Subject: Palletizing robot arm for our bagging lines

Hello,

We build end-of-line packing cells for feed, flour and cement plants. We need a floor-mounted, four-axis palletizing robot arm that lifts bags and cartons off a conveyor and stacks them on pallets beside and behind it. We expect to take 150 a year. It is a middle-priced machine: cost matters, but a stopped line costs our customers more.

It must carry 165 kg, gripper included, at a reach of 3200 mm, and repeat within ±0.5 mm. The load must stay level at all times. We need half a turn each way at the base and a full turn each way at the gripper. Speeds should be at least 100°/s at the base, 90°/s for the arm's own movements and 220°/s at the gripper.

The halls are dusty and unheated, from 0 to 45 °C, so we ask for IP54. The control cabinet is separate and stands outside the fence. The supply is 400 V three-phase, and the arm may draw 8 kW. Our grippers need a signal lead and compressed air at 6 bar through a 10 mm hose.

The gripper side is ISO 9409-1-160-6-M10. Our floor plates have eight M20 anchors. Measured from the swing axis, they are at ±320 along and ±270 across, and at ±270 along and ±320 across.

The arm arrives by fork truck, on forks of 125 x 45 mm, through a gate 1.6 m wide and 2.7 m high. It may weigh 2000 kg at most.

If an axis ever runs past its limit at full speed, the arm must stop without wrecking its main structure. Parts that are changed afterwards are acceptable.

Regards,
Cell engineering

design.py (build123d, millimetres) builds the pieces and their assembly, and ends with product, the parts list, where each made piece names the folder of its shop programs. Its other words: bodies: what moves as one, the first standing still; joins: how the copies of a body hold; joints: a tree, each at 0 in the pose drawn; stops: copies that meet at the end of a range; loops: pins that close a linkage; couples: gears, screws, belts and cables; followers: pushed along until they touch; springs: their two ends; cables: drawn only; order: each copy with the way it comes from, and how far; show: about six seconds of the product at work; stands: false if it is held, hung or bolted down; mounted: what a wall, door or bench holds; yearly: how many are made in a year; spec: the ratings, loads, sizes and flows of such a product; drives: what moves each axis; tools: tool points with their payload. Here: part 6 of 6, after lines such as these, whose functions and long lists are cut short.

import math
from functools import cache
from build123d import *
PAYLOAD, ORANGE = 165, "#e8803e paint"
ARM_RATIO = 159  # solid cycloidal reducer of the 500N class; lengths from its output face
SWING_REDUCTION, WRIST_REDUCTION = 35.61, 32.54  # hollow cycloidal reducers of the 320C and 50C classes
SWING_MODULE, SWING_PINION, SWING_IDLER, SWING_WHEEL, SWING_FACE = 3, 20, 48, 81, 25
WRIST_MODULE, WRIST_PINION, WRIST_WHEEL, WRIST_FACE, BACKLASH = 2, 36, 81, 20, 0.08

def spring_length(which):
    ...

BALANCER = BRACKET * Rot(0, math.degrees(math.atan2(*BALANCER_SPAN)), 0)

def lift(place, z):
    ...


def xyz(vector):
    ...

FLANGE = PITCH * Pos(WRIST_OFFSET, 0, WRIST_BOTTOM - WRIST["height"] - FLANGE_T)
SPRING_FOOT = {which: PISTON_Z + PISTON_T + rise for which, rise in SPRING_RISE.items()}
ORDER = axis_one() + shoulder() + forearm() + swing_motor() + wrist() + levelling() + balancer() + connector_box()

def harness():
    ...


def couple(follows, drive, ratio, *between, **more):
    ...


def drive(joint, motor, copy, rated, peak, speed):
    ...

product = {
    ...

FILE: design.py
    "couples": [
        couple("swing centre gear", "axis 1", SWING_REDUCTION, "Swing reducer input-1", "Swing reducer carrier-1", unit=True),
        couple("swing idler", "swing centre gear", -SWING_WHEEL / SWING_IDLER, "Swing idler-1", "Swing centre gear-1"),
        couple("swing rotor", "swing idler", -SWING_IDLER / SWING_PINION, "Swing pinion-1", "Swing idler-1"),
        couple("crank rotor", "axis 3", ARM_RATIO, "Arm reducer input-1", "Arm reducer carrier-1", unit=True),
        couple("lower arm rotor", "axis 2", ARM_RATIO, "Arm reducer input-2", "Arm reducer carrier-2", unit=True),
        couple("wrist centre gear", "axis 4", WRIST_REDUCTION, "Wrist reducer input-1", "Wrist reducer carrier-1", unit=True),
        couple("wrist rotor", "wrist centre gear", -WRIST_WHEEL / WRIST_PINION, "Wrist pinion-1", "Wrist centre gear-1"),
    ],
    # Axes 2 and 3: the motor's 35 and 87 N m, times the ratio, at 85%; with the payload axis 3 holds 3.1 kN m at worst, and axis 2, helped by the balancer, 4.
    # Axis 1 is limited by its reducer, axis 4 by its motor. At full reach the swing reducer carries 13 kN m of tilt; the controller's ramps keep it under the 20.6 that it allows.
    "drives": [drive("axis 1", "Main motor", 3, 3100, 7800, 110), drive("axis 2", "Main motor", 2, 4700, 11700, 100), drive("axis 3", "Main motor", 1, 4700, 11700, 100), drive("axis 4", "Wrist motor", 1, 350, 1000, 245)],
    "tools": [dict(on="Tool flange-1", at=xyz(FLANGE.position), payload_kg=PAYLOAD)],
    "springs": [{"copy": f"{which.capitalize()} spring-1", "from": ["balancer rod", xyz(lift(BALANCER, z).position)], "to": ["barrel", xyz(lift(BALANCER, z + spring_length(which)).position)]} for which, z in SPRING_FOOT.items()],
    # Rails: four servo drives, 3 x 400 V, 17 A rated and 42 A for 3 s for axes 1 to 3, 4 A and 12 A for axis 4; 24 V 5 A for the brakes;
    # 5 V 1 A for the encoders; 24 V 2 A for the gripper; 3.6 V from the battery board keeps the encoders' turn counts without power.
    # Power socket: motor, earth and brake of axes 1, 2 and 3 (cables 1, 3, 5: 4 x 4 + 2 x 1 mm2) and of axis 4 (cable 7: 4 x 1.5 + 2 x 0.75 mm2); each brake has its own output of its drive.
    # Each motor's earth core earths the casting that it is screwed to; the box and the base have a lead and a screw of their own (cable 12, 6 mm2).
    # Signal socket: encoder and winding thermistor of axes 1 to 4 (cables 2, 4, 6, 8), to their drives; the gripper's lines (cable 10), to the tool socket on the wrist box; the battery board (cable 11).
    # Cable 9 is the gripper's air hose, 10 x 7 at 6 bar, from the union in the lid to the one on the wrist box. From there the user's lead and hose go down the wrist tube.
    # The stop buttons on cabinet and pendant and the fence's gate switch drop both channels of the drives' safe torque off, and the brakes close. The arm has no fan.
    # The drive of axis 4 also has a safety-rated position limit, read from its motor's safety-rated encoder: at 362 degrees either way it cuts the torque and sets the brake.
    # The linkage is open, as on all such robots: it works behind the fence of its cell (ISO 10218-2).
    # All are robot cables, made for 180 degrees of twist a metre; axis 1 asks 160.
    # Past shoulder and elbow the cables are drawn taut; they are laid with 50 mm of slack
    "cables": harness(),
    "order": ORDER,
    "show": [
        {"move": {"axis 1": -40, "axis 2": 45, "axis 3": 55}, "seconds": 1.3},
        {"move": {"axis 2": 5, "axis 3": 10}, "seconds": 0.9},
        {"move": {"axis 1": 90, "axis 4": 180}, "seconds": 2.2},
        {"move": {"axis 2": 65, "axis 3": 45}, "seconds": 1.2},
        {"move": {"axis 1": 0, "axis 2": 0, "axis 3": 0, "axis 4": 0}, "seconds": 1.6},
    ],
    "stands": False,
    "mounted": ["Base-1"],
    "spec": {"grams": 1700000, "volts": 400, "watts": 8000, "ip": 54, "size": [None, None, 2463], "mates": [["Tool flange-1", "PCD 160"]]},
}
